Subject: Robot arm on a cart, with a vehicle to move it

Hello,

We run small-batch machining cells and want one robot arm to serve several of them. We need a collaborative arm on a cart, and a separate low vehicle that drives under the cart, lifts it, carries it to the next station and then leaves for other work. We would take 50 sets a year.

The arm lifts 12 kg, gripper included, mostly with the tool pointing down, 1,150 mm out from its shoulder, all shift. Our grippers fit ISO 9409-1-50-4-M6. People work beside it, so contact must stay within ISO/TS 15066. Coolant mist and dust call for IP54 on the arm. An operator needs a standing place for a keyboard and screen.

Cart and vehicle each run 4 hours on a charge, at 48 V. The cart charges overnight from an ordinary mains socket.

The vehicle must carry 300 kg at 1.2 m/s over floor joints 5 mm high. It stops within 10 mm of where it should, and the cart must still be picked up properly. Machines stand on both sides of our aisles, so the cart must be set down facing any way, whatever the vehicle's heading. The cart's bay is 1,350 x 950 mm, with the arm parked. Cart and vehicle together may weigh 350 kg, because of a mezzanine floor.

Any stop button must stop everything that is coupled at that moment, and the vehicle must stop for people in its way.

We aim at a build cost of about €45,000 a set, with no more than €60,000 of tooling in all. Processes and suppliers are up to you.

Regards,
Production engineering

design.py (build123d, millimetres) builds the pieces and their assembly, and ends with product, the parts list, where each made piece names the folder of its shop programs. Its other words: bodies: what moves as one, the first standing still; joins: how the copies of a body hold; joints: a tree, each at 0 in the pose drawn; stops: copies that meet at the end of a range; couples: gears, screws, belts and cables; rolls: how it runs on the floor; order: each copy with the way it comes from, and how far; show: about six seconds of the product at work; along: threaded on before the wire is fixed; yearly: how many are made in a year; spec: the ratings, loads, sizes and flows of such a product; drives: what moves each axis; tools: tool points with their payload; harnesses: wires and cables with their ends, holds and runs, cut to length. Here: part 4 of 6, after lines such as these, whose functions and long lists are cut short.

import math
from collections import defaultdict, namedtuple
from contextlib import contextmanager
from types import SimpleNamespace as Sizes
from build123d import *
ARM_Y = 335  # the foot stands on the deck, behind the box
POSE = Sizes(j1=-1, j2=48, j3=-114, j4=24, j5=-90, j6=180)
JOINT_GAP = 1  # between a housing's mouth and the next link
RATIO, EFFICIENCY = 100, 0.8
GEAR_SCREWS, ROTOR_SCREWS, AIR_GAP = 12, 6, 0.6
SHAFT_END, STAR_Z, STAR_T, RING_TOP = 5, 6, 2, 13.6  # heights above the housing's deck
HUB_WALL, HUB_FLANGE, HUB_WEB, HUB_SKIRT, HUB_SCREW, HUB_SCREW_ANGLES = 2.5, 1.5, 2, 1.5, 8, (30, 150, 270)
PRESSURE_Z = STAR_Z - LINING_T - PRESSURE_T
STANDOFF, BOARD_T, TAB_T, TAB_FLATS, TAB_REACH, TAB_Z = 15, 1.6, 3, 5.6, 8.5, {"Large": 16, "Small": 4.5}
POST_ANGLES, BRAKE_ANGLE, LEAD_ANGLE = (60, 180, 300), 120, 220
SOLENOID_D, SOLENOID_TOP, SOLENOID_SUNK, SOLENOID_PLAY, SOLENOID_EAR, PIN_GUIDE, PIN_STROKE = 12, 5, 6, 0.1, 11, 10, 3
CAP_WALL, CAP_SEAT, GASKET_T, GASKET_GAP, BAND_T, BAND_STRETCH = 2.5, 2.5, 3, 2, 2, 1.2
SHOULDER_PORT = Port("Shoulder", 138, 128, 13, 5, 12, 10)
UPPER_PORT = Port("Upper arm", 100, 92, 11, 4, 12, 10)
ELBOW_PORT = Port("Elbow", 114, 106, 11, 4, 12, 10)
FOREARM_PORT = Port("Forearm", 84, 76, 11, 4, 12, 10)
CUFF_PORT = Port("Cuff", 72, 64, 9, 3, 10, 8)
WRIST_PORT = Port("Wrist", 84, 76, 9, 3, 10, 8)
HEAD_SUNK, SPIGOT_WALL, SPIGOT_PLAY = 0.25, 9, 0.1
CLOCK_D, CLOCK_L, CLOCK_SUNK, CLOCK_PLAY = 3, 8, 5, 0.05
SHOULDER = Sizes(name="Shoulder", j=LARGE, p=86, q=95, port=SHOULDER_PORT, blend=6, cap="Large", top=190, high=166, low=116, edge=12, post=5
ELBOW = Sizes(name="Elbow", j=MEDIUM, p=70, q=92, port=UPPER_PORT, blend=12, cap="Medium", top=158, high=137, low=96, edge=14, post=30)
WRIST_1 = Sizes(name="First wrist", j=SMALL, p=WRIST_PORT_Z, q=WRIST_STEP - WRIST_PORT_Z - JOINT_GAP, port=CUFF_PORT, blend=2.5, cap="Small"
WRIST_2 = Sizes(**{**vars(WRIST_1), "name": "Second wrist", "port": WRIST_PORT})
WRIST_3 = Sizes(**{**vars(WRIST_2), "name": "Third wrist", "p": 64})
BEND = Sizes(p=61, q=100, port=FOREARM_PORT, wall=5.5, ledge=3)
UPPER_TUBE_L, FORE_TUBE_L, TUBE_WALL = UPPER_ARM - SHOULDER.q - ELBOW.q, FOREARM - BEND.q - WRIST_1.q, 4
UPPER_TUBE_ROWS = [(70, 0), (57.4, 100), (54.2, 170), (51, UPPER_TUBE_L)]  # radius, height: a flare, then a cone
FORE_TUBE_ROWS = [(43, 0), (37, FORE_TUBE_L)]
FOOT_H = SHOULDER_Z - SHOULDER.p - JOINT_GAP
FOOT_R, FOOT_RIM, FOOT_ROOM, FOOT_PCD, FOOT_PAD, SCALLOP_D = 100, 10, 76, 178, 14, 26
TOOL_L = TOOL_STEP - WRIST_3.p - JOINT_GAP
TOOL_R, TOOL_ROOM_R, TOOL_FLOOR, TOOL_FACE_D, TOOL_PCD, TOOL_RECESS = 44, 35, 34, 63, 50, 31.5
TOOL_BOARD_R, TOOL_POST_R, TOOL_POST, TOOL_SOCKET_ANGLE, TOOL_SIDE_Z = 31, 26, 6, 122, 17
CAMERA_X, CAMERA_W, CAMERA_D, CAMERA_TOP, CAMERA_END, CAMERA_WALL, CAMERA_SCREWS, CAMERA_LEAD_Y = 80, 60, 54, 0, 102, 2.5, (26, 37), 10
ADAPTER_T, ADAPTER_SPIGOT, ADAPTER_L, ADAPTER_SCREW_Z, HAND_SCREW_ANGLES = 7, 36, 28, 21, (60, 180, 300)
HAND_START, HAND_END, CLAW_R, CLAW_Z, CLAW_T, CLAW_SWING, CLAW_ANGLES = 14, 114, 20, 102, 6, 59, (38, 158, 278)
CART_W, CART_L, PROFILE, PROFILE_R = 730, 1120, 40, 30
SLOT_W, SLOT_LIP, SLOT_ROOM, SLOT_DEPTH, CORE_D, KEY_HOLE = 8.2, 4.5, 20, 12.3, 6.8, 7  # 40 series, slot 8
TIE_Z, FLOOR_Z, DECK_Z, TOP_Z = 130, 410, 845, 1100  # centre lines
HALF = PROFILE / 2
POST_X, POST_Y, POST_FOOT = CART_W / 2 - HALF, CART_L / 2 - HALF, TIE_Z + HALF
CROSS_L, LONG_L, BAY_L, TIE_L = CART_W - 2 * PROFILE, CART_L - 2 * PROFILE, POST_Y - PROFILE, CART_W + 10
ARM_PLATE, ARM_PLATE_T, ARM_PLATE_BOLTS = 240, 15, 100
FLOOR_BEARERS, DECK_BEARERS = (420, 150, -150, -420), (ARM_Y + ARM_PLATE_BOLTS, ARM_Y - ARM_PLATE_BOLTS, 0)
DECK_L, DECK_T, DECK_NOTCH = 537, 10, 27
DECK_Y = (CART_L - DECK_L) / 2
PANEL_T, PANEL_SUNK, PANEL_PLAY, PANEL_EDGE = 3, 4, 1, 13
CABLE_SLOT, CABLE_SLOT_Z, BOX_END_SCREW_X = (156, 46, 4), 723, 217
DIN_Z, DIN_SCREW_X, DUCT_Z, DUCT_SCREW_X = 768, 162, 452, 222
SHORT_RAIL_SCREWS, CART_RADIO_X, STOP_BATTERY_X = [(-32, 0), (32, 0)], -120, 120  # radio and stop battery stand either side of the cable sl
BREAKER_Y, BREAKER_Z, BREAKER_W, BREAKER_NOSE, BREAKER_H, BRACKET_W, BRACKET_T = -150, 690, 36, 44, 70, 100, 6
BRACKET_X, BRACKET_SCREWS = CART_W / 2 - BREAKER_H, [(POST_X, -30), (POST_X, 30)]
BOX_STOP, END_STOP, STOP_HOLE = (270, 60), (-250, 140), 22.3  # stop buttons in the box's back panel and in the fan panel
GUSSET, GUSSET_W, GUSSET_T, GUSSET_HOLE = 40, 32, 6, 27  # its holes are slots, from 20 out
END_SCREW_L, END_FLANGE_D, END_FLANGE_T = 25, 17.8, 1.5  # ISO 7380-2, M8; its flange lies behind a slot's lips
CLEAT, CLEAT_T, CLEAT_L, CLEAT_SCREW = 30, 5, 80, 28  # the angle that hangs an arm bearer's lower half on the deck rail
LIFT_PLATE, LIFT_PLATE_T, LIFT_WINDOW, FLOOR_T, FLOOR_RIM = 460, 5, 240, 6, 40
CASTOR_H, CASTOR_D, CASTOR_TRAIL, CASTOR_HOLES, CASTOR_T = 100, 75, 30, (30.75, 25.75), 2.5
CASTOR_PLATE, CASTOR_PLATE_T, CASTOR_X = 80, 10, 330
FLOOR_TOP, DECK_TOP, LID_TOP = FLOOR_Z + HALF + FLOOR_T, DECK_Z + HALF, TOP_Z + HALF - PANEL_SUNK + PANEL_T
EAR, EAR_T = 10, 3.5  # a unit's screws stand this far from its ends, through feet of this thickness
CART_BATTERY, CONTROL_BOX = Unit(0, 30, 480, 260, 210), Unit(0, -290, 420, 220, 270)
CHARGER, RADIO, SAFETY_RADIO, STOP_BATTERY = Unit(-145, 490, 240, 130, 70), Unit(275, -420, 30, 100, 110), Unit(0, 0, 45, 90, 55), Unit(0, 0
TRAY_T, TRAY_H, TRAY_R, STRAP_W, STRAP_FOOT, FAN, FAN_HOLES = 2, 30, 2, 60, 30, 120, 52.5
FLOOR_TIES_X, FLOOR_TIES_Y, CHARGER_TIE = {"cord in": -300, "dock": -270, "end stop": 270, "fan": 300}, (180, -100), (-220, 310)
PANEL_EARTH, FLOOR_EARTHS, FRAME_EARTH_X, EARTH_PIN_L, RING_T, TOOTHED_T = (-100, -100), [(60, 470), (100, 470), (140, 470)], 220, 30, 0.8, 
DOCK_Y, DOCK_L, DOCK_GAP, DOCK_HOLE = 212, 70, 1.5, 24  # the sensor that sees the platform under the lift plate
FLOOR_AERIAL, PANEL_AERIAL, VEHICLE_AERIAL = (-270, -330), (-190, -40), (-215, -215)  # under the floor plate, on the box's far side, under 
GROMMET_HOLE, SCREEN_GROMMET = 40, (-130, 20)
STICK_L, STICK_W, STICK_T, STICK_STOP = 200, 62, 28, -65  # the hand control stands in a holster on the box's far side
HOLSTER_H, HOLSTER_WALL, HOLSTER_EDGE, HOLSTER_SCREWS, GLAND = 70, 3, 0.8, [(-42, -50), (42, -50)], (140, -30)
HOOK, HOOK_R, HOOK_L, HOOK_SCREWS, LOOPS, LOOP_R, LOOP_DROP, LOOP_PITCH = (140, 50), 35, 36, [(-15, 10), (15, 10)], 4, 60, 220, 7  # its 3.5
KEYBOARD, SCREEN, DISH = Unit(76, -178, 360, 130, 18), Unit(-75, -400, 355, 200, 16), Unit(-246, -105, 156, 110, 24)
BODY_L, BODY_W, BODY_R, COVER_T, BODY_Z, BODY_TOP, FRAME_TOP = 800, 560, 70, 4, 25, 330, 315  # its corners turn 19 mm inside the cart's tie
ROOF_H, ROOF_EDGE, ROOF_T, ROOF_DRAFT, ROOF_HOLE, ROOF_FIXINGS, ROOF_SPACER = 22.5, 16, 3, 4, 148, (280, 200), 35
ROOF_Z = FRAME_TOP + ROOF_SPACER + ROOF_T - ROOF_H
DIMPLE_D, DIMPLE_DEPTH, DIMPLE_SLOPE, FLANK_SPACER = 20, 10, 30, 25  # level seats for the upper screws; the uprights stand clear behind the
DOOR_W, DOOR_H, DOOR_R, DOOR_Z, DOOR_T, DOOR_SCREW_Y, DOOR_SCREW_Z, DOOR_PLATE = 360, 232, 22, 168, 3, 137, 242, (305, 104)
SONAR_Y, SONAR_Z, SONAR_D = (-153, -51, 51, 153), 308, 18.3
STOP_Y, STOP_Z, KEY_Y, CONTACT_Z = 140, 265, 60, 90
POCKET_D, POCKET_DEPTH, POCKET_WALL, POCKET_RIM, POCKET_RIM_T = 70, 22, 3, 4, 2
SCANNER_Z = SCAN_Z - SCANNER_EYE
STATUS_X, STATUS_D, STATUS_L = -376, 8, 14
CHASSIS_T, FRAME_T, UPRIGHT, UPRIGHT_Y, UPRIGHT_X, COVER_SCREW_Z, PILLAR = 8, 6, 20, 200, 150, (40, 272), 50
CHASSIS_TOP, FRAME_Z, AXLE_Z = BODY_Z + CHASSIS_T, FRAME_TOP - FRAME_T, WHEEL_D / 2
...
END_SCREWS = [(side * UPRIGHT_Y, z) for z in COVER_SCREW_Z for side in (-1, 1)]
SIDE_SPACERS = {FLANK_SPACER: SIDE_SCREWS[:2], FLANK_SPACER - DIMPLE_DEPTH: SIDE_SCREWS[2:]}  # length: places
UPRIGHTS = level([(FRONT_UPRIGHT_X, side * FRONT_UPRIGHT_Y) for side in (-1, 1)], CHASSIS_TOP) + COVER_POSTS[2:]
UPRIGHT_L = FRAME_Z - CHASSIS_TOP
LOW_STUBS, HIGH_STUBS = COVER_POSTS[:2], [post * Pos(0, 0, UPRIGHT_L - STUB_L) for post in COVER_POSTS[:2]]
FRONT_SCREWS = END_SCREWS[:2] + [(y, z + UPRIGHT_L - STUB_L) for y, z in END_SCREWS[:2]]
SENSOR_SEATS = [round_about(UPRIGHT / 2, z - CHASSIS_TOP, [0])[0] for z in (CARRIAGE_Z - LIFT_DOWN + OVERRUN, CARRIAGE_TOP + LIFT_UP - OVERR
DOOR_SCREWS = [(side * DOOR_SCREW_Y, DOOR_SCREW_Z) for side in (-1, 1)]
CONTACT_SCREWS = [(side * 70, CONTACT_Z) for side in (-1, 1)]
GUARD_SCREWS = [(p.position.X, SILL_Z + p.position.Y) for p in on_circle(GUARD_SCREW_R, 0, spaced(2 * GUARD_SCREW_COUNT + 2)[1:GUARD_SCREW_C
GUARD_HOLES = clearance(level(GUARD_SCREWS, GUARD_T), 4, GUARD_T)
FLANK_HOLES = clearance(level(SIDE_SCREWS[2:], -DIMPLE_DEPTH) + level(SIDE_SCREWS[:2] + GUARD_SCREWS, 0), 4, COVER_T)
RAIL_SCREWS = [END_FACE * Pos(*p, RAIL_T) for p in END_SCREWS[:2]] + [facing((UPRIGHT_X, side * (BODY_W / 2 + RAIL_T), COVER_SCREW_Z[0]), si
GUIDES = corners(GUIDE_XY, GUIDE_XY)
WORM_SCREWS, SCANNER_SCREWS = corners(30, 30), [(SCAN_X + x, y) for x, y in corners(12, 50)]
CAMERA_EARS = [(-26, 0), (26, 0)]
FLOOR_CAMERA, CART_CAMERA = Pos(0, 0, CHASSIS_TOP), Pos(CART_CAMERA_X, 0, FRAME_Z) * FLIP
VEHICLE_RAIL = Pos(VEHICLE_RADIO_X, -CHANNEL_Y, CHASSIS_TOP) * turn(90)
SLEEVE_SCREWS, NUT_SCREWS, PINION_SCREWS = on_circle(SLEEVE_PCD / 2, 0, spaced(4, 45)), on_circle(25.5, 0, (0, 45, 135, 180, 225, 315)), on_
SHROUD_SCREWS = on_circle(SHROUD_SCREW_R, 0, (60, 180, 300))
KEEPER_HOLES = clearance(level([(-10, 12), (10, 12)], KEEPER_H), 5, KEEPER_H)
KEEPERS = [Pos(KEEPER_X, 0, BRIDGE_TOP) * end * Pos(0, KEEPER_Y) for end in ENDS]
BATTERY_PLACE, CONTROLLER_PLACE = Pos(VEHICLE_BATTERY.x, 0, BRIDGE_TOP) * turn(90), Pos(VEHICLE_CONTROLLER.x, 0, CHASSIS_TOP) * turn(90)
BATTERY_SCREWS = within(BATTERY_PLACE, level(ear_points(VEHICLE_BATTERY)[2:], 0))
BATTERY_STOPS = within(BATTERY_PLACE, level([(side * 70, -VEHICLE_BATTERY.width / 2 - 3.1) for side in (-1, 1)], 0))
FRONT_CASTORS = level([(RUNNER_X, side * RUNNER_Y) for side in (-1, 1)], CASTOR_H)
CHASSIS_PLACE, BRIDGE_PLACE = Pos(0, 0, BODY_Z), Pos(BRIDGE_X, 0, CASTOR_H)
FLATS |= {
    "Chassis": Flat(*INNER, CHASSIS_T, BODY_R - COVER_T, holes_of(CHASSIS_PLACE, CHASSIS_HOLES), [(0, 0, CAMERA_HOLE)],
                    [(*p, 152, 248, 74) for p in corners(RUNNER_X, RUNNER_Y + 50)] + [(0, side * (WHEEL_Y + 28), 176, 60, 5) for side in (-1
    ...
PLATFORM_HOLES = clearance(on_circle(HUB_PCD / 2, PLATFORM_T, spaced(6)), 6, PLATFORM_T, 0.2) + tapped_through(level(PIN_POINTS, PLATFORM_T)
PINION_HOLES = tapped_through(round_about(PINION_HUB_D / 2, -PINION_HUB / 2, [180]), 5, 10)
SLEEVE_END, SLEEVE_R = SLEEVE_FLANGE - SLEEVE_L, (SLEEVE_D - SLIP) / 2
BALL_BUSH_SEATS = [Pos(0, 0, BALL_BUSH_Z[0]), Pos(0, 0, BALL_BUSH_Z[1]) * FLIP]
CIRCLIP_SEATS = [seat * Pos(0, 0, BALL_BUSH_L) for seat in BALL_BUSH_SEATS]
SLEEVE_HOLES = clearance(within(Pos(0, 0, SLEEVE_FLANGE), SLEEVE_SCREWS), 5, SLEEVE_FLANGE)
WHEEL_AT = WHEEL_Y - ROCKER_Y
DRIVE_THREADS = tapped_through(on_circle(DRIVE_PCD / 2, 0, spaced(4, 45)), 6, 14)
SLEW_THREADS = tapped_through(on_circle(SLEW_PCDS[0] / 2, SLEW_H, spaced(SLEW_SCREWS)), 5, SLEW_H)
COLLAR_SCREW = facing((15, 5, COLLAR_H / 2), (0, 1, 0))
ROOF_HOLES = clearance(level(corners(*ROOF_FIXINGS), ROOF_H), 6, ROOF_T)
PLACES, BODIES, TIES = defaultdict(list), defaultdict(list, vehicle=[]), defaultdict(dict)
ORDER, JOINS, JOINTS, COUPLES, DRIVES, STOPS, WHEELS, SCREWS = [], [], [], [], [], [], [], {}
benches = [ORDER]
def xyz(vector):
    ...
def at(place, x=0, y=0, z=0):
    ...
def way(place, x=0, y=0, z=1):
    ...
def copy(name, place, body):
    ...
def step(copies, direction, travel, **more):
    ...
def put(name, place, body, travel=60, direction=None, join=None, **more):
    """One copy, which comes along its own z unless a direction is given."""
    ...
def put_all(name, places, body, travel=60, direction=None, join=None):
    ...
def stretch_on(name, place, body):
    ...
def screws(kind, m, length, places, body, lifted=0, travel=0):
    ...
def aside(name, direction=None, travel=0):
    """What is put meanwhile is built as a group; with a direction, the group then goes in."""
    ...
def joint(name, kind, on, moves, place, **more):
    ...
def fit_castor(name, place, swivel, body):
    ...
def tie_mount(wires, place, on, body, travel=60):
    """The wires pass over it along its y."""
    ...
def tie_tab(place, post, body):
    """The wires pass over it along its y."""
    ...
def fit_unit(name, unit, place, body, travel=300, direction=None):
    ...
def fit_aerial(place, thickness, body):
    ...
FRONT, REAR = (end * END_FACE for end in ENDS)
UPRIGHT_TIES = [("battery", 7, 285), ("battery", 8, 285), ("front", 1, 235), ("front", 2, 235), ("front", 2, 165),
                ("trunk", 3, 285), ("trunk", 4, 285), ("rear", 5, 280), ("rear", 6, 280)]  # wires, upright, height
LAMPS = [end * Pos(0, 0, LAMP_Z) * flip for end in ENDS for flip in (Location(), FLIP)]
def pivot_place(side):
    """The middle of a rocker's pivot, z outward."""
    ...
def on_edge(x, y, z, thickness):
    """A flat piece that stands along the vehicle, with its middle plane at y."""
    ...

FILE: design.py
def build_rocker(name, side):
    rocker, wheel, pivot = f"{name} rocker", f"{name} wheel", pivot_place(side)
    frame, castor = facing((0, side * ROCKER_Y, AXLE_Z), side * Y, -side * X), Pos(-RUNNER_X, side * RUNNER_Y, CASTOR_H) * turn(90)
    with aside(rocker, Z, 320):
        beam = put("Rocker", turn(180) * on_edge(0, -pivot.position.Y, 0, ROCKER_T), rocker)
        boss = put("Pivot boss", pivot, rocker, join=(beam, "weld"))
        put("Castor pad", castor, rocker, direction=-Z, join=(beam, "weld"))
        put_all("Pivot bush", [pivot * flip * Pos(0, 0, BOSS_L / 2) for flip in (Location(), FLIP)], rocker, 30, join=(boss, "press"))
        WHEELS.append(fit_castor("Vehicle castor", castor, -90, rocker))
        motor = step([copy("Drive motor", frame, rocker), copy("Drive shaft", frame, wheel)], -way(frame), 100)
        screws("Cap", 6, 25, within(frame, DRIVE_THREADS), rocker, ROCKER_T)
        tyre = put("Drive wheel", frame * Pos(0, 0, WHEEL_AT), wheel)
        put("Wheel washer", frame * Pos(0, 0, WHEEL_AT + 40), wheel)
        screws("Button", 8, 20, [frame], wheel, WHEEL_AT + 43)
    put("Pivot screw", pivot * Pos(0, 0, PIVOT_L / 2), "vehicle", 110)
    put("Lock nut M12", pivot * FLIP * Pos(0, 0, PIVOT_L / 2), "vehicle", 30)
    joint(rocker, "hinge", "vehicle", rocker, facing(at(pivot), Y), range=[-ROCKER_SWING, ROCKER_SWING], holds_by="load")
    joint(wheel, "hinge", rocker, wheel, facing(at(frame), Y))
    STOPS.extend({"joint": rocker, "at": sign * ROCKER_SWING, "between": [beam, "Chassis-1"]} for sign in (-1, 1))
    DRIVES.append({"joint": wheel, "by": motor, "rated": 22, "peak": 60, "speed": 900, "brake": True})
    WHEELS.append([wheel, tyre])


def fit_collars(rods, z, direction):
    places = level(GUIDES[::2], z)
    collars = [put("Stop collar", place, "vehicle", 60, direction, join=(guide, "clamp")) for place, guide in zip(places, rods[::2])]
    screws("Cap", 6, 16, [place * COLLAR_SCREW for place in places], "vehicle")
    return collars


def fit_code_camera(place):
    put("Code camera", place, "vehicle", 300)
    screws("Cap", 5, 10, within(place, level(CAMERA_EARS, EAR_T)), "vehicle")


def build_lift():
    under, top, pinion = Pos(0, 0, CARRIAGE_Z), Pos(0, 0, CARRIAGE_TOP), Pos(PINION_X, 0, 0) * turn(180 / PINION_TEETH)
    for name in ("Spherical seat", "Spherical washer"):
        put_all(name, level(GUIDES, CHASSIS_TOP), "vehicle")
    # The carriage's bores set the rods, and the screw sets its support and, by a pilot, the gearbox. Only then is the whole screwed to the chassis, in clearance holes.
    with aside("lift", Z, 320):
        put("Carriage", under, "carriage")
        sleeves = put_all("Guide sleeve", level(GUIDES, CARRIAGE_TOP), "carriage", SLEEVE_L + 10)
        for holder, place in zip(sleeves, level(GUIDES, CARRIAGE_TOP)):
            screws("Cap", 5, 20, within(place, SLEEVE_HOLES), "carriage")
            put_all("Linear bush", within(place, BALL_BUSH_SEATS), "carriage", join=(holder, "glue"))
            put_all("Bore circlip", within(place, CIRCLIP_SEATS), "carriage", 20, join=(holder, "snap"))
        ball_screw = step([copy("Ball nut", under, "carriage"), copy("Ball screw", Location(), "lift screw")], -Z, 240)
        screws("Button", 6, 20, [under * p * FLIP for p in NUT_SCREWS], "carriage", 10)
        turner = step([copy("Turn motor", under * Pos(PINION_X, 0, 0), "carriage"), copy("Turn shaft", under * pinion, "pinion")], -Z, 240)
        screws("Cap", 5, 20, within(top * Pos(PINION_X, 0, 0), PINION_SCREWS), "carriage")
        support = step([copy("Screw support", Pos(0, 0, WORM_TOP), "vehicle"), copy("Screw support sleeve", Pos(0, 0, WORM_TOP), "lift screw")], -Z, 120)
        put("Screw lock nut", Pos(0, 0, WORM_TOP) * FLIP, "lift screw")
        motor = step([copy("Lift motor", Location(), "vehicle"), copy("Lift motor output", Location(), "lift screw")], -Z, 120)
        screws("Cap", 6, 25, level(WORM_SCREWS, WORM_TOP + SUPPORT_FLANGE), "vehicle", travel=120)
        put_all("Pillar", level(WORM_SCREWS, PILLAR_TOP, down=True), "vehicle")
        rods = put_all("Guide rod", level(GUIDES, CHASSIS_TOP + GUIDE_FOOT), "vehicle", 320)
        low = fit_collars(rods, CARRIAGE_TOP + SLEEVE_END - LIFT_DOWN - COLLAR_H, -Z)
        high = fit_collars(rods, CARRIAGE_TOP + SLEEVE_FLANGE + LIFT_UP, Z)
    screws("Button", 8, 25, level(GUIDES, BODY_Z, down=True), "vehicle")
    screws("Button", 6, 16, level(WORM_SCREWS, BODY_Z, down=True), "vehicle")
    JOINS.append([ball_screw[1], support[1], "press"])
    step([copy("Slewing outer ring", top, "carriage"), copy("Slewing inner ring", top, "platform")], Z, 100)
    screws("Cap", 5, 25, on_circle(SLEW_PCDS[1] / 2, CARRIAGE_TOP + SLEW_H - SLEW_SINK, spaced(SLEW_SCREWS, 18)), "carriage")
    gears = [put("Pinion", Pos(0, 0, GEAR_Z) * pinion, "pinion", 90)]
    put("Set screw", Pos(0, 0, GEAR_Z) * pinion * PINION_HOLES[0].place * Pos(0, 0, -1.01), "pinion", 15)
    gears.append(put("Ring gear", Pos(0, 0, GEAR_Z), "platform", 80))
    put("Platform hub", Pos(0, 0, GEAR_Z + GEAR_W), "platform", 80)
    screws("Cap", 5, 35, within(top, SLEW_THREADS), "platform", SLEW_RELIEF + GEAR_W + 8)
    put("Gear shroud", top, "carriage", 150)
    screws("Button", 5, 10, within(top, SHROUD_SCREWS), "carriage", 4, 50)
    joint("lift", "slide", "vehicle", "carriage", Pos(*GUIDES[0], CARRIAGE_Z), range=[-LIFT_DOWN, LIFT_UP])
    joint("lift screw", "hinge", "vehicle", "lift screw", Pos(0, 0, WORM_TOP + 20))
    joint("turntable", "hinge", "carriage", "platform", top * Pos(0, 0, 11), range=[-180, 180])
    joint("pinion", "hinge", "carriage", "pinion", under * pinion)
    STOPS.extend({"joint": "lift", "at": end, "between": [sleeves[0], collar[0]]} for end, collar in ((-LIFT_DOWN, low), (LIFT_UP, high)))
    COUPLES.append({"follows": "lift screw", "drive": "lift", "ratio": -360 / LIFT_LEAD, "between": ball_screw[::-1], "unit": True})
    COUPLES.append({"follows": "pinion", "drive": "turntable", "ratio": -RING_TEETH / PINION_TEETH, "between": gears})
    DRIVES.append({"joint": "lift", "by": motor, "rated": 4000, "peak": 8000, "speed": 25, "brake": True})
    DRIVES.append({"joint": "turntable", "by": turner, "rated": 100, "peak": 200, "speed": 45, "brake": True})


def build_covers():
    for k, (name, end, fixings) in enumerate(zip(("Front cover", "Rear cover"), ENDS, (FRONT_SCREWS, END_SCREWS))):
        face = end * END_FACE
        with aside(name.lower(), way(face), 220):
            cover = put(name, end, "vehicle")
            for lamp in LAMPS[2 * k:2 * k + 2]:
                put("Light strip", lamp, "vehicle", 40, way(lamp, 1, 1, 0), join=(cover, "glue"))
            if name == "Front cover":
                for y in (-STOP_Y, STOP_Y):
                    put("Stop pocket", face * Pos(y, STOP_Z), "vehicle", join=(cover, "glue"))
                    fit_stop_button(face * Pos(y, STOP_Z, -POCKET_DEPTH), POCKET_WALL, "vehicle")
                put("Key switch", face * Pos(KEY_Y, STOP_Z), "vehicle")
                put("Panel nut", face * Pos(KEY_Y, STOP_Z, -COVER_T) * FLIP, "vehicle")
                put("Charging contacts", face * Pos(0, CONTACT_Z), "vehicle")
                screws("Button", 4, 20, within(face, level(CONTACT_SCREWS, 8)), "vehicle")
                put_all("Lock nut M4", within(face, level(CONTACT_SCREWS, -COVER_T, down=True)), "vehicle", 20)
            else:
                put_all("Sonar", [face * Pos(y, SONAR_Z) for y in SONAR_Y], "vehicle")
                put_all("Sonar nut", [face * Pos(y, SONAR_Z, -COVER_T) * FLIP for y in SONAR_Y], "vehicle")
                put_all("Door insert", within(face, level(DOOR_SCREWS, -COVER_T, down=True)), "vehicle", 20, join=(cover, "glue"))
        screws("Button", 4, 12, within(face, level(fixings[2:], 0)), "vehicle")
    for side, end in zip(("left", "right"), ENDS):
        face = end * SIDE_FACE
        for length, points in SIDE_SPACERS.items():
            put_all(f"Cover spacer {length}", within(face, level(points, -COVER_T - FLANK_SPACER)), "vehicle")
        with aside(f"{side} cover", way(face), 60):
            put("Side cover", face, "vehicle")
            put("Wheel guard", face, "vehicle")
            screws("Button", 4, 16, within(face, GUARD_HOLES), "vehicle")
            put_all("Lock nut M4", within(face, level(GUARD_SCREWS, -COVER_T, down=True)), "vehicle", 20)
        screws("Button", 4, 12, within(face, FLANK_HOLES[:2]), "vehicle")
    for end in ENDS:
        rail = put("Bumper rail", end, "vehicle", 320, way(end * END_FACE))
        screws("Button", 4, 16, within(end, RAIL_SCREWS), "vehicle")
        JOINS.append([stretch_on("Bumper", end, "vehicle"), rail, "clamp"])
    put("Vehicle battery", BATTERY_PLACE, "vehicle", 220, -X)  # through the door, against the two dowels
    screws("Cap", 5, 10, BATTERY_SCREWS, "vehicle", EAR_T)
    door = put("Door", REAR * Pos(0, DOOR_Z), "vehicle")
    put("Door plate", REAR * Pos(0, DOOR_Z - 6, DOOR_T), "vehicle", join=(door, "glue"))
    put_all("Thumb screw", within(REAR, level(DOOR_SCREWS, DOOR_T)), "vehicle")


def build_vehicle():
    chassis = put("Chassis", CHASSIS_PLACE, "vehicle")
    webs = put_all("Bridge web", [on_edge(BRIDGE_X, side * WEB_Y, (CHASSIS_TOP + CASTOR_H) / 2, CHASSIS_T) for side in (-1, 1)], "vehicle", direction=Z, join=(chassis, "weld"))
    bridge = put("Battery bridge", BRIDGE_PLACE, "vehicle")
    JOINS.extend([bridge, web, "weld"] for web in webs)
    lugs = [at(pivot_place(side), z=cheek * (PIVOT_L - ROCKER_T) / 2) for side, cheek in corners(1, 1)]
    put_all("Pivot lug", [on_edge(x, y, CHASSIS_TOP + LUG_H / 2, ROCKER_T) for x, y, _ in lugs], "vehicle", direction=Z, join=(chassis, "weld"))
    for castor, post in zip(FRONT_CASTORS, LOW_STUBS):
        web = facing((SEAT_WEB_X - CHASSIS_T / 2, castor.position.Y, CHASSIS_TOP + STUB_L / 2), X, Y)
        legs = [put(name, place, "vehicle", direction=Z, join=(chassis, "weld")) for name, place in (("Seat web", web), ("Stub post", post))]
        seat = put("Castor seat", castor, "vehicle")
        JOINS.extend([seat, leg, "weld"] for leg in legs)
    put_all("Upright", UPRIGHTS, "vehicle", 100, join=(chassis, "weld"))
    put("Sensor post", Pos(*SENSOR_POST, CHASSIS_TOP), "vehicle", 300, join=(chassis, "weld"))
    for x in CHASSIS_TIES_X:
        tie_mount("lift", Pos(x, CHANNEL_Y, CHASSIS_TOP) * turn(-90), chassis, "vehicle")
    tie_mount("vehicle radio", Pos(CHASSIS_TIES_X[1], -CHANNEL_Y, CHASSIS_TOP) * turn(-90), chassis, "vehicle")
    tie_mount("vehicle aerial", Pos(BRIDGE_X + BRIDGE_W / 2 - 11, 18 - BRIDGE_SPAN / 2, BRIDGE_TOP), bridge, "vehicle")
    WHEELS.extend(fit_castor("Vehicle castor", place, 0, "vehicle") for place in FRONT_CASTORS)
    build_rocker("left", 1)
    build_rocker("right", -1)
    fit_code_camera(FLOOR_CAMERA)
    rail = put("Short rail", VEHICLE_RAIL, "vehicle", 300)
    screws("Button", 5, 10, within(VEHICLE_RAIL, level(SHORT_RAIL_SCREWS, 1)), "vehicle")
    put("Safety radio", VEHICLE_RAIL, "vehicle", 300, join=(rail, "clamp"))
    build_lift()
    fit_unit("Vehicle controller", VEHICLE_CONTROLLER, CONTROLLER_PLACE, "vehicle")
    for wires, number, z in UPRIGHT_TIES:
        tie_mount(wires, UPRIGHTS[number - 1] * round_about(UPRIGHT / 2, z - CHASSIS_TOP, [180])[0], f"Upright-{number}", "vehicle", 20)
    for name in ("Limit sensor", "Sensor nut"):
        put_all(name, within(Pos(*SENSOR_POST, CHASSIS_TOP), SENSOR_SEATS), "vehicle", 40)
    put_all("Battery keeper", KEEPERS, "vehicle", 300)
    screws("Cap", 5, 16, [keeper * hole.place for keeper in KEEPERS for hole in KEEPER_HOLES], "vehicle")
    put_all("Dowel 16", [place * Pos(0, 0, -CHASSIS_T) for place in BATTERY_STOPS], "vehicle", join=(bridge, "press"))
    put_all("Scanner pillar", level(SCANNER_SCREWS, CHASSIS_TOP), "vehicle")
    put("Scanner", Pos(0, 0, SCANNER_Z), "vehicle")
    screws("Cap", 6, 14, level(SCANNER_SCREWS, SCANNER_Z + EAR_T), "vehicle")
    with aside("top frame", Z, 120):
        put("Top frame", Pos(0, 0, FRAME_Z), "vehicle")
        fit_code_camera(CART_CAMERA)
        fit_aerial(Pos(*VEHICLE_AERIAL, FRAME_TOP), FRAME_T, "vehicle")
        put_all("Stub post", HIGH_STUBS, "vehicle", direction=-Z)
        screws("Button", 6, 16, HIGH_STUBS, "vehicle", STUB_L + FRAME_T)
    screws("Button", 6, 16, UPRIGHTS, "vehicle", UPRIGHT_L + FRAME_T)
    screws("Button", 8, 20, level(GUIDES, FRAME_TOP), "vehicle")
    build_covers()
    put_all("Roof spacer", level(corners(*ROOF_FIXINGS), FRAME_TOP), "vehicle")
    with aside("roof", Z, 80):
        roof = put("Roof", Pos(0, 0, ROOF_Z), "vehicle")
        put("Roof window", Pos(CART_CAMERA_X, 0, FRAME_TOP + ROOF_SPACER) * FLIP, "vehicle", join=(roof, "glue"))
        put("Status lamp", Pos(STATUS_X, 0, ROOF_Z + ROOF_H), "vehicle", join=(roof, "glue"))
    screws("Button", 5, 10, within(Pos(0, 0, ROOF_Z), ROOF_HOLES), "vehicle")
    put("Platform", Pos(0, 0, PLATFORM_Z), "platform")
    screws("Countersunk", 6, 20, within(Pos(0, 0, PLATFORM_Z), PLATFORM_HOLES[:6]), "platform", -0.2)
    put_all("Locating pin", level(PIN_POINTS, PLATFORM_Z + PLATFORM_T), "platform")


# ---------------------------------------------------------------- The arm
def coupling(frame, angle):
    """The port face that takes a joint's output flange."""
    return frame * Pos(0, 0, -JOINT_GAP) * turn(angle)


FOOT = Pos(0, ARM_Y, DECK_TOP + ARM_PLATE_T)
J1 = FOOT * Pos(0, 0, FOOT_H + JOINT_GAP) * turn(POSE.j1)
J2 = J1 * port_place(SHOULDER) * Pos(0, 0, JOINT_GAP) * turn(POSE.j2)
UPPER_TUBE = J2 * port_place(SHOULDER)
J3 = UPPER_TUBE * Pos(0, 0, UPPER_TUBE_L) * FLIP * port_place(ELBOW).inverse()
ELBOW_BEND = coupling(J3, 180 + POSE.j3) * FLIP
FORE_TUBE = ELBOW_BEND * port_place(BEND)
J4 = FORE_TUBE * Pos(0, 0, FORE_TUBE_L) * FLIP * port_place(WRIST_1).inverse()
J5 = coupling(J4, POSE.j4) * port_place(WRIST_2).inverse()
J6 = coupling(J5, POSE.j5) * port_place(WRIST_3).inverse()
TOOL = coupling(J6, POSE.j6) * FLIP
TOOL_BOARD = TOOL * Pos(0, 0, TOOL_FLOOR - TOOL_POST) * FLIP

# Each joint: its frame, its housing, the body of the housing and that of the output, the output's angle, the limit, and the angle from the middle of the range.
ArmJoint = namedtuple("ArmJoint", "name frame h case output angle limit stands")
ARM = [ArmJoint("J1", J1, SHOULDER, "shoulder", "cart", -POSE.j1, 270, POSE.j1),
       ArmJoint("J2", J2, SHOULDER, "upper arm", "shoulder", -POSE.j2, 180, POSE.j2),
       ArmJoint("J3", J3, ELBOW, "upper arm", "forearm", 180 + POSE.j3, 166, POSE.j3),
       ArmJoint("J4", J4, WRIST_1, "forearm", "first wrist", POSE.j4, 180, POSE.j4),
       ArmJoint("J5", J5, WRIST_2, "first wrist", "second wrist", POSE.j5, 180, POSE.j5),
       ArmJoint("J6", J6, WRIST_3, "second wrist", "tool", POSE.j6, 270, POSE.j6 - 180)]
FITTED = {}
# The controller limits these ranges and keeps the arm out of the cart. Top speed is for light loads.
# The 12 kg include the hand. With them at full reach J3 carries up to 136 N m and J2 293, which their motors hold without end (180 and 344 N m).
# J2's rating is its reducer's limit on the mean over a cycle: 12 kg work without pause out to 1,230 mm, and beyond that for a part of each cycle.


def clock(frame, hole, into, body):
    put("Clocking dowel", frame * hole.place * Pos(0, 0, -CLOCK_SUNK), body, 12, join=(into, "press"))


def fit_tube(name, frame, body, *shape):
    tube = put(name, frame, body)
    for port, mouth in tube_ends(*shape):
        clock(frame, spigot_clock(port, mouth), tube, body)

def build_joint(a):
    j, frame, size = a.h.j, a.frame, a.h.j.name
    out, spinner, rear, deck = frame * turn(a.angle), f"{a.name} rotor", way(frame), frame * Pos(0, 0, a.h.j.deck)
    pin = f"{a.name} brake pin"
    with aside(a.name):
        case = put(f"{a.h.name} housing", frame, a.case)
        stack, coils = step([copy(f"{size} stator", frame, a.case), copy(f"{size} windings", frame, a.case)], -rear, 120)
        put(f"{size} preload washer", frame, a.case, 120, -rear)
        with aside(f"{a.name} gear", -rear, 130):
            gear = step([copy(f"{size} reducer body", frame, a.case), copy(f"{size} reducer output", out, a.output), copy(f"{size} reducer input", frame, spinner)], rear, 0)
            with aside(f"{a.name} shaft", rear, 60):  # the bearing is pressed on while the shaft stands on its own end
                shaft = put(f"{size} rotor shaft", frame, spinner)
                magnets = put(f"{size} rotor", frame, spinner, join=(shaft, "glue"))
                bearing = step([copy(f"{size} bearing outer", frame, a.case), copy(f"{size} bearing inner", frame, spinner)], rear, 30)
            screws("Cap", j.in_m, j.in_screw, within(frame, rotor_shaft_holes(j)), spinner)
        JOINS.extend([[stack, case, "glue"], [shaft, bearing[1], "press"]])
        screws("Cap", j.m, j.gear_screw, within(frame, seat_holes(j)), a.case, j.gear_flange)
        put(f"{size} wear ring", frame, a.case, 20, -rear, join=(case, "press"))
        clock(out, output_clock(j), gear[1], a.output)
        flange = put(f"{size} output flange", out, a.output, 30, -rear)
        clock(out, flange_rim_holes(j)[-1], flange, a.output)
        screws("Cap", j.m, j.out_screw, within(out, flange_holes(j)[:GEAR_SCREWS]), a.output)
        tube = put(f"{size} cable tube", out, a.output, 190, join=(flange, "press"))
        brake = step([copy(name, frame * solenoid_place(j), body) for name, body in (("Brake solenoid", a.case), ("Brake pin", pin))], rear, 80)
        screws("Button", 3, 5, [frame * solenoid_place(j) * Pos(0, SOLENOID_EAR, 2)], a.case)
        put(f"{j.board} star guard", deck, a.case, 80, join=(case, "glue"))
        with aside(f"{a.name} brake", rear, 80):
            hub = put(f"{size} brake hub", deck, spinner)
            with aside(f"{a.name} star", -rear, 20):
                star = put(f"{size} brake star", deck * Pos(0, 0, STAR_Z), spinner)
                put_all(f"{size} brake lining", within(deck, [Pos(0, 0, STAR_Z + STAR_T), Pos(0, 0, STAR_Z) * FLIP]), spinner, 20, join=(star, "glue"))
            put(f"{size} pressure plate", deck * Pos(0, 0, PRESSURE_Z), spinner, 20, -rear)
            put(f"{size} wave washer", deck, spinner, 20, -rear)
            put(f"{size} retaining ring", deck, spinner, 20, -rear, join=(hub, "snap"))
            put(f"{j.board} motor encoder ring", deck, spinner, 20, join=(hub, "glue"))
        screws("Cap", j.hub_m, HUB_SCREW, within(deck, hub_holes(j)), spinner, travel=80)
        put(f"{j.board} output encoder ring", deck, a.output, 80, join=(tube, "glue"))
        put_all(f"Standoff {STANDOFF}", [deck * place * turn(30) for place in on_circle(j.post_r, 0, POST_ANGLES)], a.case, 80)
        board = put(f"{j.board} drive board", deck * Pos(0, 0, STANDOFF), a.case, 80)
        posts = put_all(f"Standoff {a.h.post}", within(deck, on_circle(j.post_r, STANDOFF + BOARD_T, POST_ANGLES)), a.case, 80)
        tie = tie_tab(deck * Pos(-j.post_r, 0, STANDOFF + BOARD_T + TAB_Z[j.board]), posts[1], a.case)
    on, moves = (a.output, a.case) if a.h is SHOULDER else (a.case, a.output)
    joint(a.name, "hinge", on, moves, frame * Pos(0, 0, 10), range=[-a.limit - a.stands, a.limit - a.stands])
    joint(spinner, "hinge", a.case, spinner, frame * Pos(0, 0, j.seat + 10))
    joint(pin, "slide", a.case, pin, frame * solenoid_place(j), range=[0, PIN_STROKE], holds_by=brake)
    COUPLES.append({"follows": spinner, "drive": a.name, "ratio": RATIO if a.h is SHOULDER else -RATIO, "between": [gear[2], gear[0 if a.h is SHOULDER else 1]], "unit": True})
    rated = min(j.average, int(j.torque * j.amps / j.motor_amps * RATIO * EFFICIENCY))
    DRIVES.append({"joint": a.name, "by": [stack, magnets], "rated": rated, "peak": j.peak, "speed": j.speed, "brake": True})
    FITTED[a.name] = Sizes(case=case, coils=coils, brake=brake[0], board=board, tie=tie, flange=flange)


def couple_up(port, place, body, finish=""):
    screws("Countersunk", port.m, port.screw, [hole.place for hole in port_holes(port, place)], body, -HEAD_SUNK)
    stretch_on(f"{finish}{port.name} band".capitalize(), place, body)


def build_tool_end():
    with aside("tool end"):
        put("Tool flange", TOOL, "tool")
        put("Tool socket", TOOL * TOOL_SOCKET, "tool")
        put_all(f"Standoff {TOOL_POST}", within(TOOL, TOOL_POSTS), "tool")
        put("Tool board", TOOL_BOARD, "tool")
        screws("Button", 3, 5, within(TOOL, TOOL_POSTS[::2]), "tool", TOOL_POST + BOARD_T)
        post = put(f"Standoff {STANDOFF}", TOOL * TOOL_POSTS[1] * Pos(0, 0, TOOL_POST + BOARD_T), "tool")
        TIES["tool"]["t0"] = tie_tab(TOOL_BOARD * Pos(-TOOL_POST_R, 0, BOARD_T + TAB_Z["Small"]), post, "tool")
        put("Camera housing", TOOL, "tool", direction=way(TOOL, 1, 0, 0))
        screws("Cap", 3, 12, [TOOL * round_about(TOOL_R + 7.5, z, [0])[0] for z in CAMERA_SCREWS], "tool")
        put("Camera", TOOL, "tool", 70)
        put_all("Tapping screw", within(TOOL, level(CAMERA_FIXINGS, CAMERA_END + 3)), "tool")


def build_hand():
    put("Dowel 12", TOOL * Pos(TOOL_PCD / 2, 0, TOOL_L - 6), "tool", join=("Tool flange-1", "press"))
    face = TOOL * Pos(0, 0, TOOL_L)
    put("Hand adapter", face, "tool")
    screws("Cap", 6, 14, within(face, ADAPTER_HOLES[:4]), "tool")
    fixed, worm = [copy(name, face, "tool") for name in ("Hand body", "Hand nose")], copy("Hand worm", face, "hand worm")
    claws = [copy("Claw", face * claw_place(angle), f"claw {k}") for k, angle in enumerate(CLAW_ANGLES, 1)]
    step([*fixed, worm, *claws], way(face), 60)
    screws("Countersunk", 4, 12, within(face, round_about(23, ADAPTER_SCREW_Z, HAND_SCREW_ANGLES)), "tool", -HEAD_SUNK)
    joint("hand worm", "hinge", "tool", "hand worm", face * Pos(0, 0, 85))
    for k, (name, angle) in enumerate(zip(("grip", "claw 2", "claw 3"), CLAW_ANGLES)):
        joint(name, "hinge", "tool", f"claw {k + 1}", face * claw_place(angle) * facing((0, 0, 0), -Y), range=[0, CLAW_SWING])
        COUPLES.append({"follows": name, "drive": "hand worm", "ratio": 1 / 20, "between": [claws[k], worm], "unit": True} if k else
                       {"follows": "hand worm", "drive": name, "ratio": 20, "between": [worm, claws[k]], "unit": True})
    DRIVES.append({"joint": "grip", "by": [fixed[1], worm], "rated": 2, "peak": 4, "speed": 70})
    put("Hand plug", TOOL * TOOL_SOCKET, "tool", 20)


def build_arm():
    for a in ARM:
        build_joint(a)
    build_tool_end()
    with aside("arm"):
        put("Foot", FOOT, "cart")
        put("Arm socket", FOOT * FOOT_SOCKET, "cart")
        step(["@J1"], Z, 40)
        couple_up(SHOULDER_PORT, FOOT * Pos(0, 0, FOOT_H), "cart")
        tie_mount("foot", FOOT * turn(-20) * Pos(50, 0, FOOT_H - SHOULDER_PORT.land + 0.5) * FLIP, FITTED["J1"].flange, "cart", 80)
        step(["@J2"], way(J2), 40)
        couple_up(SHOULDER_PORT, J1 * port_place(SHOULDER), "shoulder")
        fit_tube("Upper arm tube", UPPER_TUBE, "upper arm", UPPER_TUBE_ROWS, SHOULDER_PORT, UPPER_PORT)
        couple_up(SHOULDER_PORT, UPPER_TUBE, "upper arm", "Dark ")
        step(["@J3"], way(UPPER_TUBE), 40)
        couple_up(UPPER_PORT, J3 * port_place(ELBOW), "upper arm")
        tie_mount("elbow", ELBOW_BEND * Pos(0, 40, ELBOW_PORT.land - 0.5) * turn(-90), FITTED["J3"].flange, "forearm")
        put("Elbow bend", ELBOW_BEND, "forearm")
        couple_up(ELBOW_PORT, ELBOW_BEND * FLIP, "forearm")
        fit_tube("Forearm tube", FORE_TUBE, "forearm", FORE_TUBE_ROWS, FOREARM_PORT, CUFF_PORT)
        couple_up(FOREARM_PORT, FORE_TUBE, "forearm")
        for a, direction in zip(ARM[3:], (way(FORE_TUBE), -way(J4), -way(J5))):
            step(["@" + a.name], direction, 40)
            couple_up(a.h.port, a.frame * port_place(a.h), a.case)
        step(["@tool end"], way(TOOL), 40)
        couple_up(WRIST_PORT, TOOL * FLIP, "tool")
        for a in ARM:
            put(f"{a.h.cap} cap gasket", a.frame * rim_plane(a.h).location, a.case, 80, way(a.frame), join=(FITTED[a.name].case, "glue"))
            put(f"{a.h.cap} cap", a.frame, a.case, 80)
            screws("Cap", 3, 8, within(a.frame, on_circle(a.h.j.post_r, cap_seat_z(a.h) + CAP_SEAT, POST_ANGLES)), a.case, travel=50)
        build_hand()


# ---------------------------------------------------------------- The cart
SIDES = (-1, 1)
GUSSETS = []
SLOTTED = facing((0, -CART_L / 2, BAY_Z), -Y, X)
FAN_PANEL = facing((0, CART_L / 2, BAY_Z), Y, -X)
HOLSTER_PANEL = facing((CART_W / 2, -POST_Y / 2, BOX_Z), X, Y)
HAND_CONTROL = HOLSTER_PANEL * Pos(0, 0, PANEL_T - PANEL_SUNK + HOLSTER_WALL) * turn(-90)
EARTH_STUDS = []


def slot_nuts(places):
    """Each place lies on an extrusion's face, with x along the slot."""
    for place in places:
        put("Slot nut", place * Pos(0, 0, -SLOT_LIP), "cart", 14, turn={"at": at(place), "axis": xyz(way(place)), "angle": 90})


def fit_gusset(origin, along, up, across=False):
    """across: its first foot lies across a slot."""
    place = facing(origin, up, along)
    feet = within(place, [Pos(HALF, 0) * turn(90) if across else GUSSET_FEET[0], GUSSET_FEET[1]])
    slot_nuts(feet)
    put("Gusset", place, "cart", 30, along + up)
    screws("Cap", 6, 16, feet[::-1], "cart", GUSSET_T, 70)
    GUSSETS.extend(p.position for p in within(place, GUSSET_THREADS))


def end_screws(places, along):
    """Each flange bears behind the lips of a slot that runs this way: 12 kN give 111 MPa on the lips. Its teeth bond the members through the anodising."""
    put_all("Flange screw", [facing(at(place, z=SLOT_LIP), way(place), along) for place in places], "cart", END_SCREW_L + 2)


def slide_in(name, place, direction, travel, ends=slice(None)):
    """A member whose end screws' heads slide into the slots of its neighbours."""
    with aside(f"{name.lower()} {len(PLACES[name]) + 1}", direction, travel):
        put(name, place, "cart")
        end_screws(within(place, member_ends(MEMBERS[name])[ends]), direction)


def crosswise(y, z):
    return facing((-CROSS_L / 2, y, z), X, Y)


def ladder(name, z, bearers, standing):
    rails = [facing((side * POST_X, -LONG_L / 2, z), Y, X) for side in SIDES]
    put_all(name, rails, "cart")
    for y in bearers:
        under_arm = z == DECK_Z and abs(y - ARM_Y) == ARM_PLATE_BOLTS
        bearer = ("Arm bearer", crosswise(y, z - HALF) * turn(90)) if under_arm else ("Cross rail", crosswise(y, z))
        slide_in(*bearer, -Y, y + CART_L / 2)
    for side in SIDES:
        slide_in(standing, Pos(side * POST_X, 0, z + HALF) * turn(45 - 45 * side), -Y, CART_L / 2, slice(1))
    end_screws([rail * Pos(0, 0, LONG_L) for rail in rails], Z)


def brace_bearer(y, side):
    """Beside its upper end screw, an arm bearer's end has a gusset on each flank and a cleat on its lower core."""
    for flank in SIDES:
        fit_gusset((side * CROSS_L / 2, y + flank * HALF, DECK_Z), -side * X, flank * Y)
    cleat = facing((side * CROSS_L / 2, y - side * CLEAT_L / 2, DECK_Z - HALF), side * Y, side * X)
    *on_rail, on_bearer = within(cleat, CLEAT_HOLES)
    slot_nuts([place * Pos(0, 0, -CLEAT_T) for place in on_rail])
    put("Bearer cleat", cleat, "cart", direction=-Z)
    screws("Button", 8, 20, [on_bearer], "cart")
    screws("Cap", 6, 16, on_rail, "cart")


def fit_panel_block(face, x, y):
    sign = math.copysign(1, y)
    place = face * facing((x, y + sign * PANEL_EDGE, -HALF), (0, -sign, 0), (sign, 0, 0))
    rail = next(f"{n}-{k}" for n in MEMBERS for k, p in enumerate(PLACES[n], 1) if touches(MEMBERS[n], p, place.position))
    put("Panel block", place, "cart", 14, join=(rail, "clamp"), turn={"at": at(place), "axis": xyz(way(place)), "angle": math.copysign(90, x * y)})


def fit_panel(name, face, fittings=None, side_screws=()):
    """The face lies in the middle of an opening, flush with the frame, z outward."""
    points = [(x, y) for x, y, _ in FLATS[name].rounds[:4]]
    for x, y in points:
        if all((Vector(at(face, x, y, -PANEL_SUNK)) - thread).length > 1 for thread in GUSSETS):
            fit_panel_block(face, x, y)
    for x, y in side_screws:
        fit_panel_block(face * turn(90), y, -x)
    place = face * Pos(0, 0, -PANEL_SUNK)
    if fittings:
        with aside(name.lower(), way(face), 100):
            fittings(place, put(name, place, "cart"))
    else:
        put(name, place, "cart", 20)
    screws("Button", 5, 10, within(place, level([*points, *side_screws], PANEL_T)), "cart")


def touches(member, place, point):
    local = (place.inverse() * Pos(point)).position
    return max(abs(local.X), abs(local.Y)) < HALF + 0.1 and 0 < local.Z < member.length


def radio_rail(place, panel):
    rail = put("DIN rail", place * Pos(0, DIN_Z - BAY_Z) * FLIP, "cart")
    put("Slot grommet", place * Pos(0, CABLE_SLOT_Z - BAY_Z), "cart", join=(panel, "snap"))
    put("Wiring duct", place * Pos(0, DUCT_Z - BAY_Z) * FLIP, "cart")
    screws("Button", 5, 12, within(place, level(DIN_SCREWS + DUCT_SCREWS, PANEL_T)), "cart")
    put_all("Lock nut M5", within(place, level(DIN_SCREWS, -1, down=True) + level(DUCT_SCREWS, -1.5, down=True)), "cart", 40)
    put("Safety radio", place * Pos(CART_RADIO_X, DIN_Z - BAY_Z) * FLIP * turn(180), "cart", join=(rail, "clamp"))
    put("Stop battery", place * Pos(STOP_BATTERY_X, DIN_Z - BAY_Z) * FLIP * turn(180), "cart", join=(rail, "clamp"))


def fit_main_switch():
    bracket = Pos(0, BREAKER_Y)
    fixings = [bracket * place * turn(90) for place in level(BRACKET_SCREWS, BRACKET_TOP, down=True)]
    slot_nuts(fixings)
    put("Switch bracket", bracket, "cart", 100, X)
    screws("Cap", 6, 16, fixings, "cart", BRACKET_T)
    rail = put("Short rail", bracket * BRACKET_RAIL, "cart", 100)
    screws("Button", 5, 10, within(bracket, BRACKET_THREADS), "cart", 1)
    put("Breaker", bracket * BRACKET_RAIL, "cart", 100, join=(rail, "clamp"))
    put_all("Terminal cap", within(PLACES["Cart battery"][0], BATTERY_STUDS), "cart", join=("Cart battery-1", "press"))


def fit_stop_button(place, thickness, body):
    put("Stop button", place, body)
    put("Panel nut", place * Pos(0, 0, -thickness) * FLIP, body)


def box_back(place, panel):
    put("Grommet", place * Pos(*GROMMET), "cart", join=(panel, "snap"))
    fit_stop_button(place * Pos(*BOX_STOP, PANEL_T), PANEL_T, "cart")


def earth_nuts(place, m):
    """One nut presses a toothed washer through the coat, another clamps the stud's one ring terminal."""
    put(f"Toothed washer M{m}", place, "cart", 25)
    nut, ring = put(f"Nut M{m}", place * Pos(0, 0, TOOTHED_T), "cart", 25), place * Pos(0, 0, TOOTHED_T + NUT[m][1])
    put(f"Lock nut M{m}", ring * Pos(0, 0, RING_T), "cart", 20)
    EARTH_STUDS.append((nut, f"ring M{m}", ring))


def earth_stud(place, thickness):
    screws("Button", 4, 16, [place * FLIP], "cart", thickness)
    earth_nuts(place, 4)


def earth_frame():
    """The pin's cup point cuts through the anodising on the slot's floor."""
    place = Pos(FRAME_EARTH_X, POST_Y, FLOOR_Z + HALF)
    slot_nuts([place])
    put("Earth pin", place * Pos(0, 0, -SLOT_DEPTH), "cart", 40)
    earth_nuts(place, 6)


def hand_station(place, panel):
    for name, seat, fixings in (("Holster", place, HOLSTER_SCREWS), ("Cable hook", place * Pos(*HOOK), HOOK_SCREWS)):
        put(name, seat * Pos(0, 0, PANEL_T), "cart")
        screws("Button", 4, 16, within(seat, level(fixings, PANEL_T + 2 * HOLSTER_WALL)), "cart", travel=50)
        put_all("Lock nut M4", within(seat, level(fixings, 0, down=True)), "cart", 20)
    put("Gland", place * Pos(*GLAND, PANEL_T), "cart")
    put("Gland nut", place * Pos(*GLAND) * FLIP, "cart")
    put("Grommet", place * Pos(*SCREEN_GROMMET), "cart", join=(panel, "snap"))
    fit_aerial(place * Pos(*PANEL_AERIAL, PANEL_T), PANEL_T, "cart")


def fan_end(place, _):
    earth_stud(place * Pos(*PANEL_EARTH) * FLIP, PANEL_T)
    fit_stop_button(place * Pos(*END_STOP, PANEL_T), PANEL_T, "cart")
    put("Fan", place * FLIP, "cart")
    screws("Button", 4, 35, within(place, level(corners(FAN_HOLES, FAN_HOLES), PANEL_T)), "cart")
    put_all("Lock nut M4", within(place, level(corners(FAN_HOLES, FAN_HOLES), -25, down=True)), "cart", 20)


def build_frame():
    ladder("Floor rail", FLOOR_Z, FLOOR_BEARERS, "Divider")
    slot_nuts(level(LIFT_SCREWS, FLOOR_Z - HALF, down=True) + level(FLOOR_SCREWS, FLOOR_Z + HALF))
    put("Lift plate", Pos(0, 0, FLOOR_Z - HALF) * FLIP, "cart")
    screws("Countersunk", 6, 16, level(LIFT_SCREWS, FLOOR_Z - HALF, down=True), "cart", LIFT_PLATE_T)
    put("Floor plate", Pos(0, 0, FLOOR_Z + HALF), "cart", 420)
    screws("Button", 6, 16, level(FLOOR_SCREWS, FLOOR_TOP), "cart")
    for place in level(FLOOR_EARTHS, FLOOR_TOP):
        earth_stud(place, FLOOR_T)
    fit_aerial(Pos(*FLOOR_AERIAL, FLOOR_Z + HALF) * FLIP, FLOOR_T, "cart")
    put("Dock sensor", Pos(0, DOCK_Y, PLATFORM_Z + PLATFORM_T + DOCK_GAP), "cart")
    put("Thin nut M12", Pos(0, DOCK_Y, FLOOR_TOP), "cart", 30)
    tray = Pos(CART_BATTERY.x, CART_BATTERY.y, FLOOR_TOP)
    for name, place in (("Battery tray", tray), ("Cart battery", tray * Pos(0, 0, TRAY_T)), ("Battery strap", tray)):
        put(name, place, "cart", 420)
    screws("Button", 5, 10, within(tray, level(STRAP_SCREWS, 2 * TRAY_T)), "cart")
    put_all("Nut M6", [tray * stud * Pos(0, 0, TRAY_T + 6 + 2 * RING_T) for stud in BATTERY_STUDS], "cart")
    for name, unit in (("Control box", CONTROL_BOX), ("Radio", RADIO)):
        fit_unit(name, unit, Pos(unit.x, unit.y, FLOOR_TOP), "cart", 420)
    tie_mount("charger", Pos(*CHARGER_TIE, FLOOR_TOP), "Floor plate-1", "cart", 420)
    tie_mount("cart aerial", facing((-CONTROL_BOX.length / 2, -380, FLOOR_TOP + 190), -X, -Y), "Control box-1", "cart")
    for name, x in FLOOR_TIES_X.items():
        for y in FLOOR_TIES_Y:
            tie_mount(name, Pos(x, y, FLOOR_TOP), "Floor plate-1", "cart", 420)
    for x in (-50, 110):
        tie_mount("cart battery", Pos(x, -195, FLOOR_TOP + CONTROL_BOX.height) * turn(90), "Control box-1", "cart", 200)
    with aside("deck frame", Z, 60):
        ladder("Deck rail", DECK_Z, DECK_BEARERS, "Box post")
        for side, y in corners(1, ARM_PLATE_BOLTS):
            brace_bearer(ARM_Y + y, side)
    put_all("Short post", level([(side * POST_X, POST_Y) for side in SIDES], POST_FOOT), "cart", 950)
    tall = [Pos(side * POST_X, -POST_Y, POST_FOOT) * turn(225 + 45 * side) for side in SIDES]
    put_all("Tall post", tall, "cart", direction=-Y)
    for z, up in ((FLOOR_Z, Z), (DECK_Z, -Z)):
        slide_in("Cross rail", crosswise(POST_Y, z), Z, TOP_Z - z)
        put("Cross rail", crosswise(-POST_Y, z), "cart", direction=-Y)
        for side in SIDES:
            fit_gusset((side * POST_X, HALF - POST_Y, z + HALF * up.Z), Y, up)
            fit_gusset((side * CROSS_L / 2, -POST_Y, z + HALF * up.Z), -side * X, up)
    end_screws(level(corners(POST_X, POST_Y), POST_FOOT, down=True), X)
    for side, end in zip(SIDES, ENDS):
        fit_gusset((side * POST_X, -HALF, DECK_Z - HALF), -Y, -Z)
        place = end * facing((-TIE_L / 2, POST_Y - HALF, TIE_Z), X, Y)
        tie = put("Tie", place, "cart", TIE_L + 20)
        put_all("Tie cap", [place * FLIP, place * Pos(0, 0, TIE_L)], "cart", join=(tie, "press"))
    for (x, y), swivel in zip(corners(1, 1), (0, 90, 0, 180)):
        for z, up in ((POST_FOOT, Z), (FLOOR_Z - HALF, -Z)):
            fit_gusset((x * CROSS_L / 2, y * POST_Y, z), -x * X, up)
            fit_gusset((x * POST_X, y * LONG_L / 2, z), -y * Y, up, across=z == POST_FOOT)
        under = Pos(x * CASTOR_X, y * (POST_Y - HALF), TIE_Z - HALF) * FLIP
        slot_nuts(within(under, level(CASTOR_PLATE_SCREWS, 0)))
        put("Castor plate", under, "cart")
        screws("Countersunk", 6, 20, within(under, level(CASTOR_PLATE_SCREWS, CASTOR_PLATE_T)), "cart")
        fit_castor("Castor", under * Pos(0, 0, CASTOR_PLATE_T) * FLIP, swivel, "cart")
    tops = [post * Pos(0, 0, MEMBERS[name].length) for name in ("Tall post", "Box post") for post in PLACES[name]]
    connectors = put_all("Corner connector", tops, "cart")
    put_all("Top side rail", [facing((POST_X, -HALF, TOP_Z), -Y, X), facing((-POST_X, HALF - POST_Y, TOP_Z), Y, -X)], "cart", direction=Z)
    put_all("Top cross rail", [facing((CROSS_L / 2, -POST_Y, TOP_Z), -X, -Y), crosswise(0, TOP_Z)], "cart", direction=Z)
    screws("Button", 8, 20, [top * seat for top in tops for seat in CORNER_SEATS], "cart")
    for top, connector in zip(tops, connectors):
        put("Corner cap", top, "cart", join=(connector, "press"))


def build_cart():
    with aside("cart", Z, 420):
        build_frame()
        earth_frame()
        fit_unit("Charger", CHARGER, Pos(CHARGER.x, CHARGER.y, FLOOR_TOP) * turn(180), "cart", 200, Y)
        fit_main_switch()
        fit_panel("Slotted panel", SLOTTED, radio_rail)
        fit_panel("Fan panel", FAN_PANEL, fan_end)
        fit_panel("Box back panel", facing((0, HALF, BOX_Z), Y, -X), box_back)
        base, deck = Pos(0, ARM_Y, DECK_TOP), Pos(0, DECK_Y, DECK_TOP)
        slot_nuts(within(base, level(ARM_PLATE_SCREWS, 0)) + [deck * p * turn(90) for p in level(DECK_SCREWS, 0)])
        arm_plate = put("Arm plate", base, "cart")
        screws("Cap", 6, 25, within(base, level(ARM_PLATE_SCREWS, ARM_PLATE_T)), "cart")
        put("Deck", deck, "cart")
        screws("Countersunk", 6, 20, within(deck, level(DECK_SCREWS, DECK_T)), "cart")
        put_all("Dowel 16", within(FOOT, on_circle(FOOT_PCD / 2, -9, (0, 180))), "cart", join=(arm_plate, "press"))
        step(["@arm"], Z, 260)
        for bolt in within(FOOT, FOOT_BOLTS):  # in from the side, under the shoulder
            benches[-1][-1] = {"put": screws("Cap", 10, 30, [bolt], "cart"), "path": [[0, 0, 32], xyz(200 * way(bolt, 1, 0, 0))]}
        fit_panel("Holster panel", HOLSTER_PANEL, hand_station)
        stick = step([copy("Hand control", HAND_CONTROL, "cart"), copy("Hand control button", HAND_CONTROL * Pos(STICK_STOP, 0, STICK_T), "cart")], Z, 260)
        JOINS.append([stick[0], "Holster-1", "rests"])
        fit_panel("Lid", Pos(0, -POST_Y / 2, TOP_Z + HALF), side_screws=LID_SIDE_SCREWS)
        for name, unit in (("Keyboard", KEYBOARD), ("Screen", SCREEN), ("Dish", DISH)):
            put(name, Pos(unit.x, unit.y, LID_TOP), "cart", 40, join=("Lid-1", "rests"))
        fit_panel("Box end panel", facing((0, -CART_L / 2, BOX_Z), -Y, X))
        fit_panel("Box side panel", facing((-CART_W / 2, -POST_Y / 2, BOX_Z), -X, -Y))
        for side, bay in corners(1, 1):
            fit_panel("Switch panel" if side > bay else "Side panel", facing((side * CART_W / 2, bay * POST_Y / 2, BAY_Z), side * X, side * Y))
    # The cart rides on the platform only above lift 0; below it the cart stays on its braked castors and the vehicle drives off
    joint("cart", "slide", "platform", "cart", Pos(PIN_X, 0, PLATFORM_Z + PLATFORM_T + 1), range=[0, FLOOR_Z], lifts_off=True, comes_out=True)


build_vehicle()
build_arm()
build_cart()

# Cart, 48 V 32 A: battery (40 A fuse), main breaker, control box, which gives 24 V to fan, radios and dock sensor, and 5 V to the screen. The box's one other supply
#   is the stop battery (25.6 V, 1 A fuse), which it charges, and which feeds only safety board, dock sensor and safety radio when the 48 V is gone.
#   The charger (15 A) feeds the battery's own charge socket (20 A fuse), so with the breaker off the cart still charges, and only the stop battery's circuit is live.
# Stopping: cart and vehicle each have a two-channel circuit of their own, which ramps the drives down and then opens the contactors and drops the brakes.
#   The cart's has its three stop buttons; the vehicle's has its two, the bumpers and the scanner. Apart, neither needs the other or the radio link.
#   From the time the lift leaves its lower limit sensor, and while the cart's dock sensor sees the platform, the safety radios (PL d) join the two circuits:
#   then any stop, or 0.1 s without the link, stops both. Two of the radios' four channels carry the stop, and two the release for travel: arm parked, mains cord out.
#   The arm works only while the dock sensor is clear. The key switch stands in for the release of a cart that is off or flat, and holds the vehicle to 0.3 m/s.
#   It never stands in for the link: the vehicle leaves any cart standing whose radio is silent.
#   Full speed is allowed forward with the cart square to the vehicle, where its legs hide none of the path, and the speed rises by 1.5 m/s2 at most.
#   At other angles, in reverse and in a turn on the spot nothing moves faster than 0.3 m/s, on ramps of 0.5 m/s2; the lamps flash, and an echo at the sonars stops the drives.
#   The covers' corners pass 19 mm inside the ties. These ramps ask about 25 N m of the turntable, and its drive trips at 60, which is 130 N in that gap.
# Mains, 100 to 240 V 9 A, for charging only, stays inside the charger's earthed case. Floor plate, fan panel and frame are bonded to it, with one ring terminal on each stud.
# Arm, 48 V from board to board through the hollow shafts, fused wherever the wire gets thinner: 15 A in the box, 10 A on the elbow's board, 1 A on the last wrist's.
#   Each joint's board drives its motor and, from 12 V, its brake, reads both encoder rings with sensors on its underside, and cuts the current back as motor or board get hot.
#   If the supply fails, the board lives on what the turning motor gives back: it brakes the motor, and holds the pin back until the rotor is under 1000 rpm.
#   The tool board makes 24 V 1 A for hand and camera. The camera works out its images itself, and sends results and previews over two pairs.
# Vehicle, 48 V 20 A: battery (20 A fuse) to controller, whose four drives each reach motor, brake and encoder by one hybrid cable; 24 V 3 A for scanner, radio, sonars,
#   limit sensors, lamps and the two cameras, which read codes on the floor and under the cart. The charging contacts are dead until the controller finds the floor charger on them.
HARNESSES, JACKET_PAST = [], 12
FREE_LENGTHS = {
    "Foot bus": [33, 60, 325, 80], "Shoulder bus": [44, 80, 275, 33, 60], "Upper arm bus": [44, 80, 49, JACKET_PAST, 452, JACKET_PAST, 39, 44, 80], "Forearm bus": [85, 60, 263, JACKET_PAST, 520, JACKET_PAST, 39, 33, 60],
    "First wrist bus": [24, 40, 210, 33, 60], "Second wrist bus": [24, 40, 200, 33, 60], "Tool bus": [23, 41, 190, 60, 42], "J1 motor": [31, 70, 27],
    "J1 brake": [27, 28], "J2 motor": [31, 70, 27], "J2 brake": [27, 28], "J3 motor": [40, 65, 27], "J3 brake": [27, 28], "J4 motor": [34, 39, 21], "J4 brake": [21, 22],
    "J5 motor": [34, 39, 21], "J5 brake": [21, 22], "J6 motor": [34, 39, 21], "J6 brake": [21, 22], "Tool socket": [21], "Camera": [90], "Hand": [85],
    "Cart battery": [315, 165, 225, 180], "Cart supply": [155], "Fan": [520, 290, 215], "End stop": [525, 290, 165], "Box stop": [450],
    "Radio": [215], "Cart safety radio": [610], "Stop battery": [155], "Arm": [495], "Hand control": [0, 335], "Charger": [100, 155], "Cord in": [250, 290, 215], "Dock sensor": [325, 290, 165],
    "Cart aerial": [205, 275], "Bridge aerial": [430], "Earth": [85], "Panel earth": [150], "Frame earth": [105],
    "Left drive": [128], "Right drive": [128], "Turn drive": [250], "Lift drive": [225, 65, 100], "Floor camera": [155], "Cart camera": [125], "Scanner": [160],
    "Vehicle safety radio": [110, 115], "Vehicle aerial": [225, 105], "Vehicle battery": [265, 310, 315], "Charging": [170],
    "Front": [240, 220, 110, 260, 110, 210, 110, 260, 185, 180, 120, 42], "Front bumper": [48],
    "Rear trunk": [290, 305, 93], "Rear": [155, 110, 110, 110, 100, 175, 95, 180, 95, 63, 63, 63, 70, 110, 175, 42], "Rear bumper": [48],
}
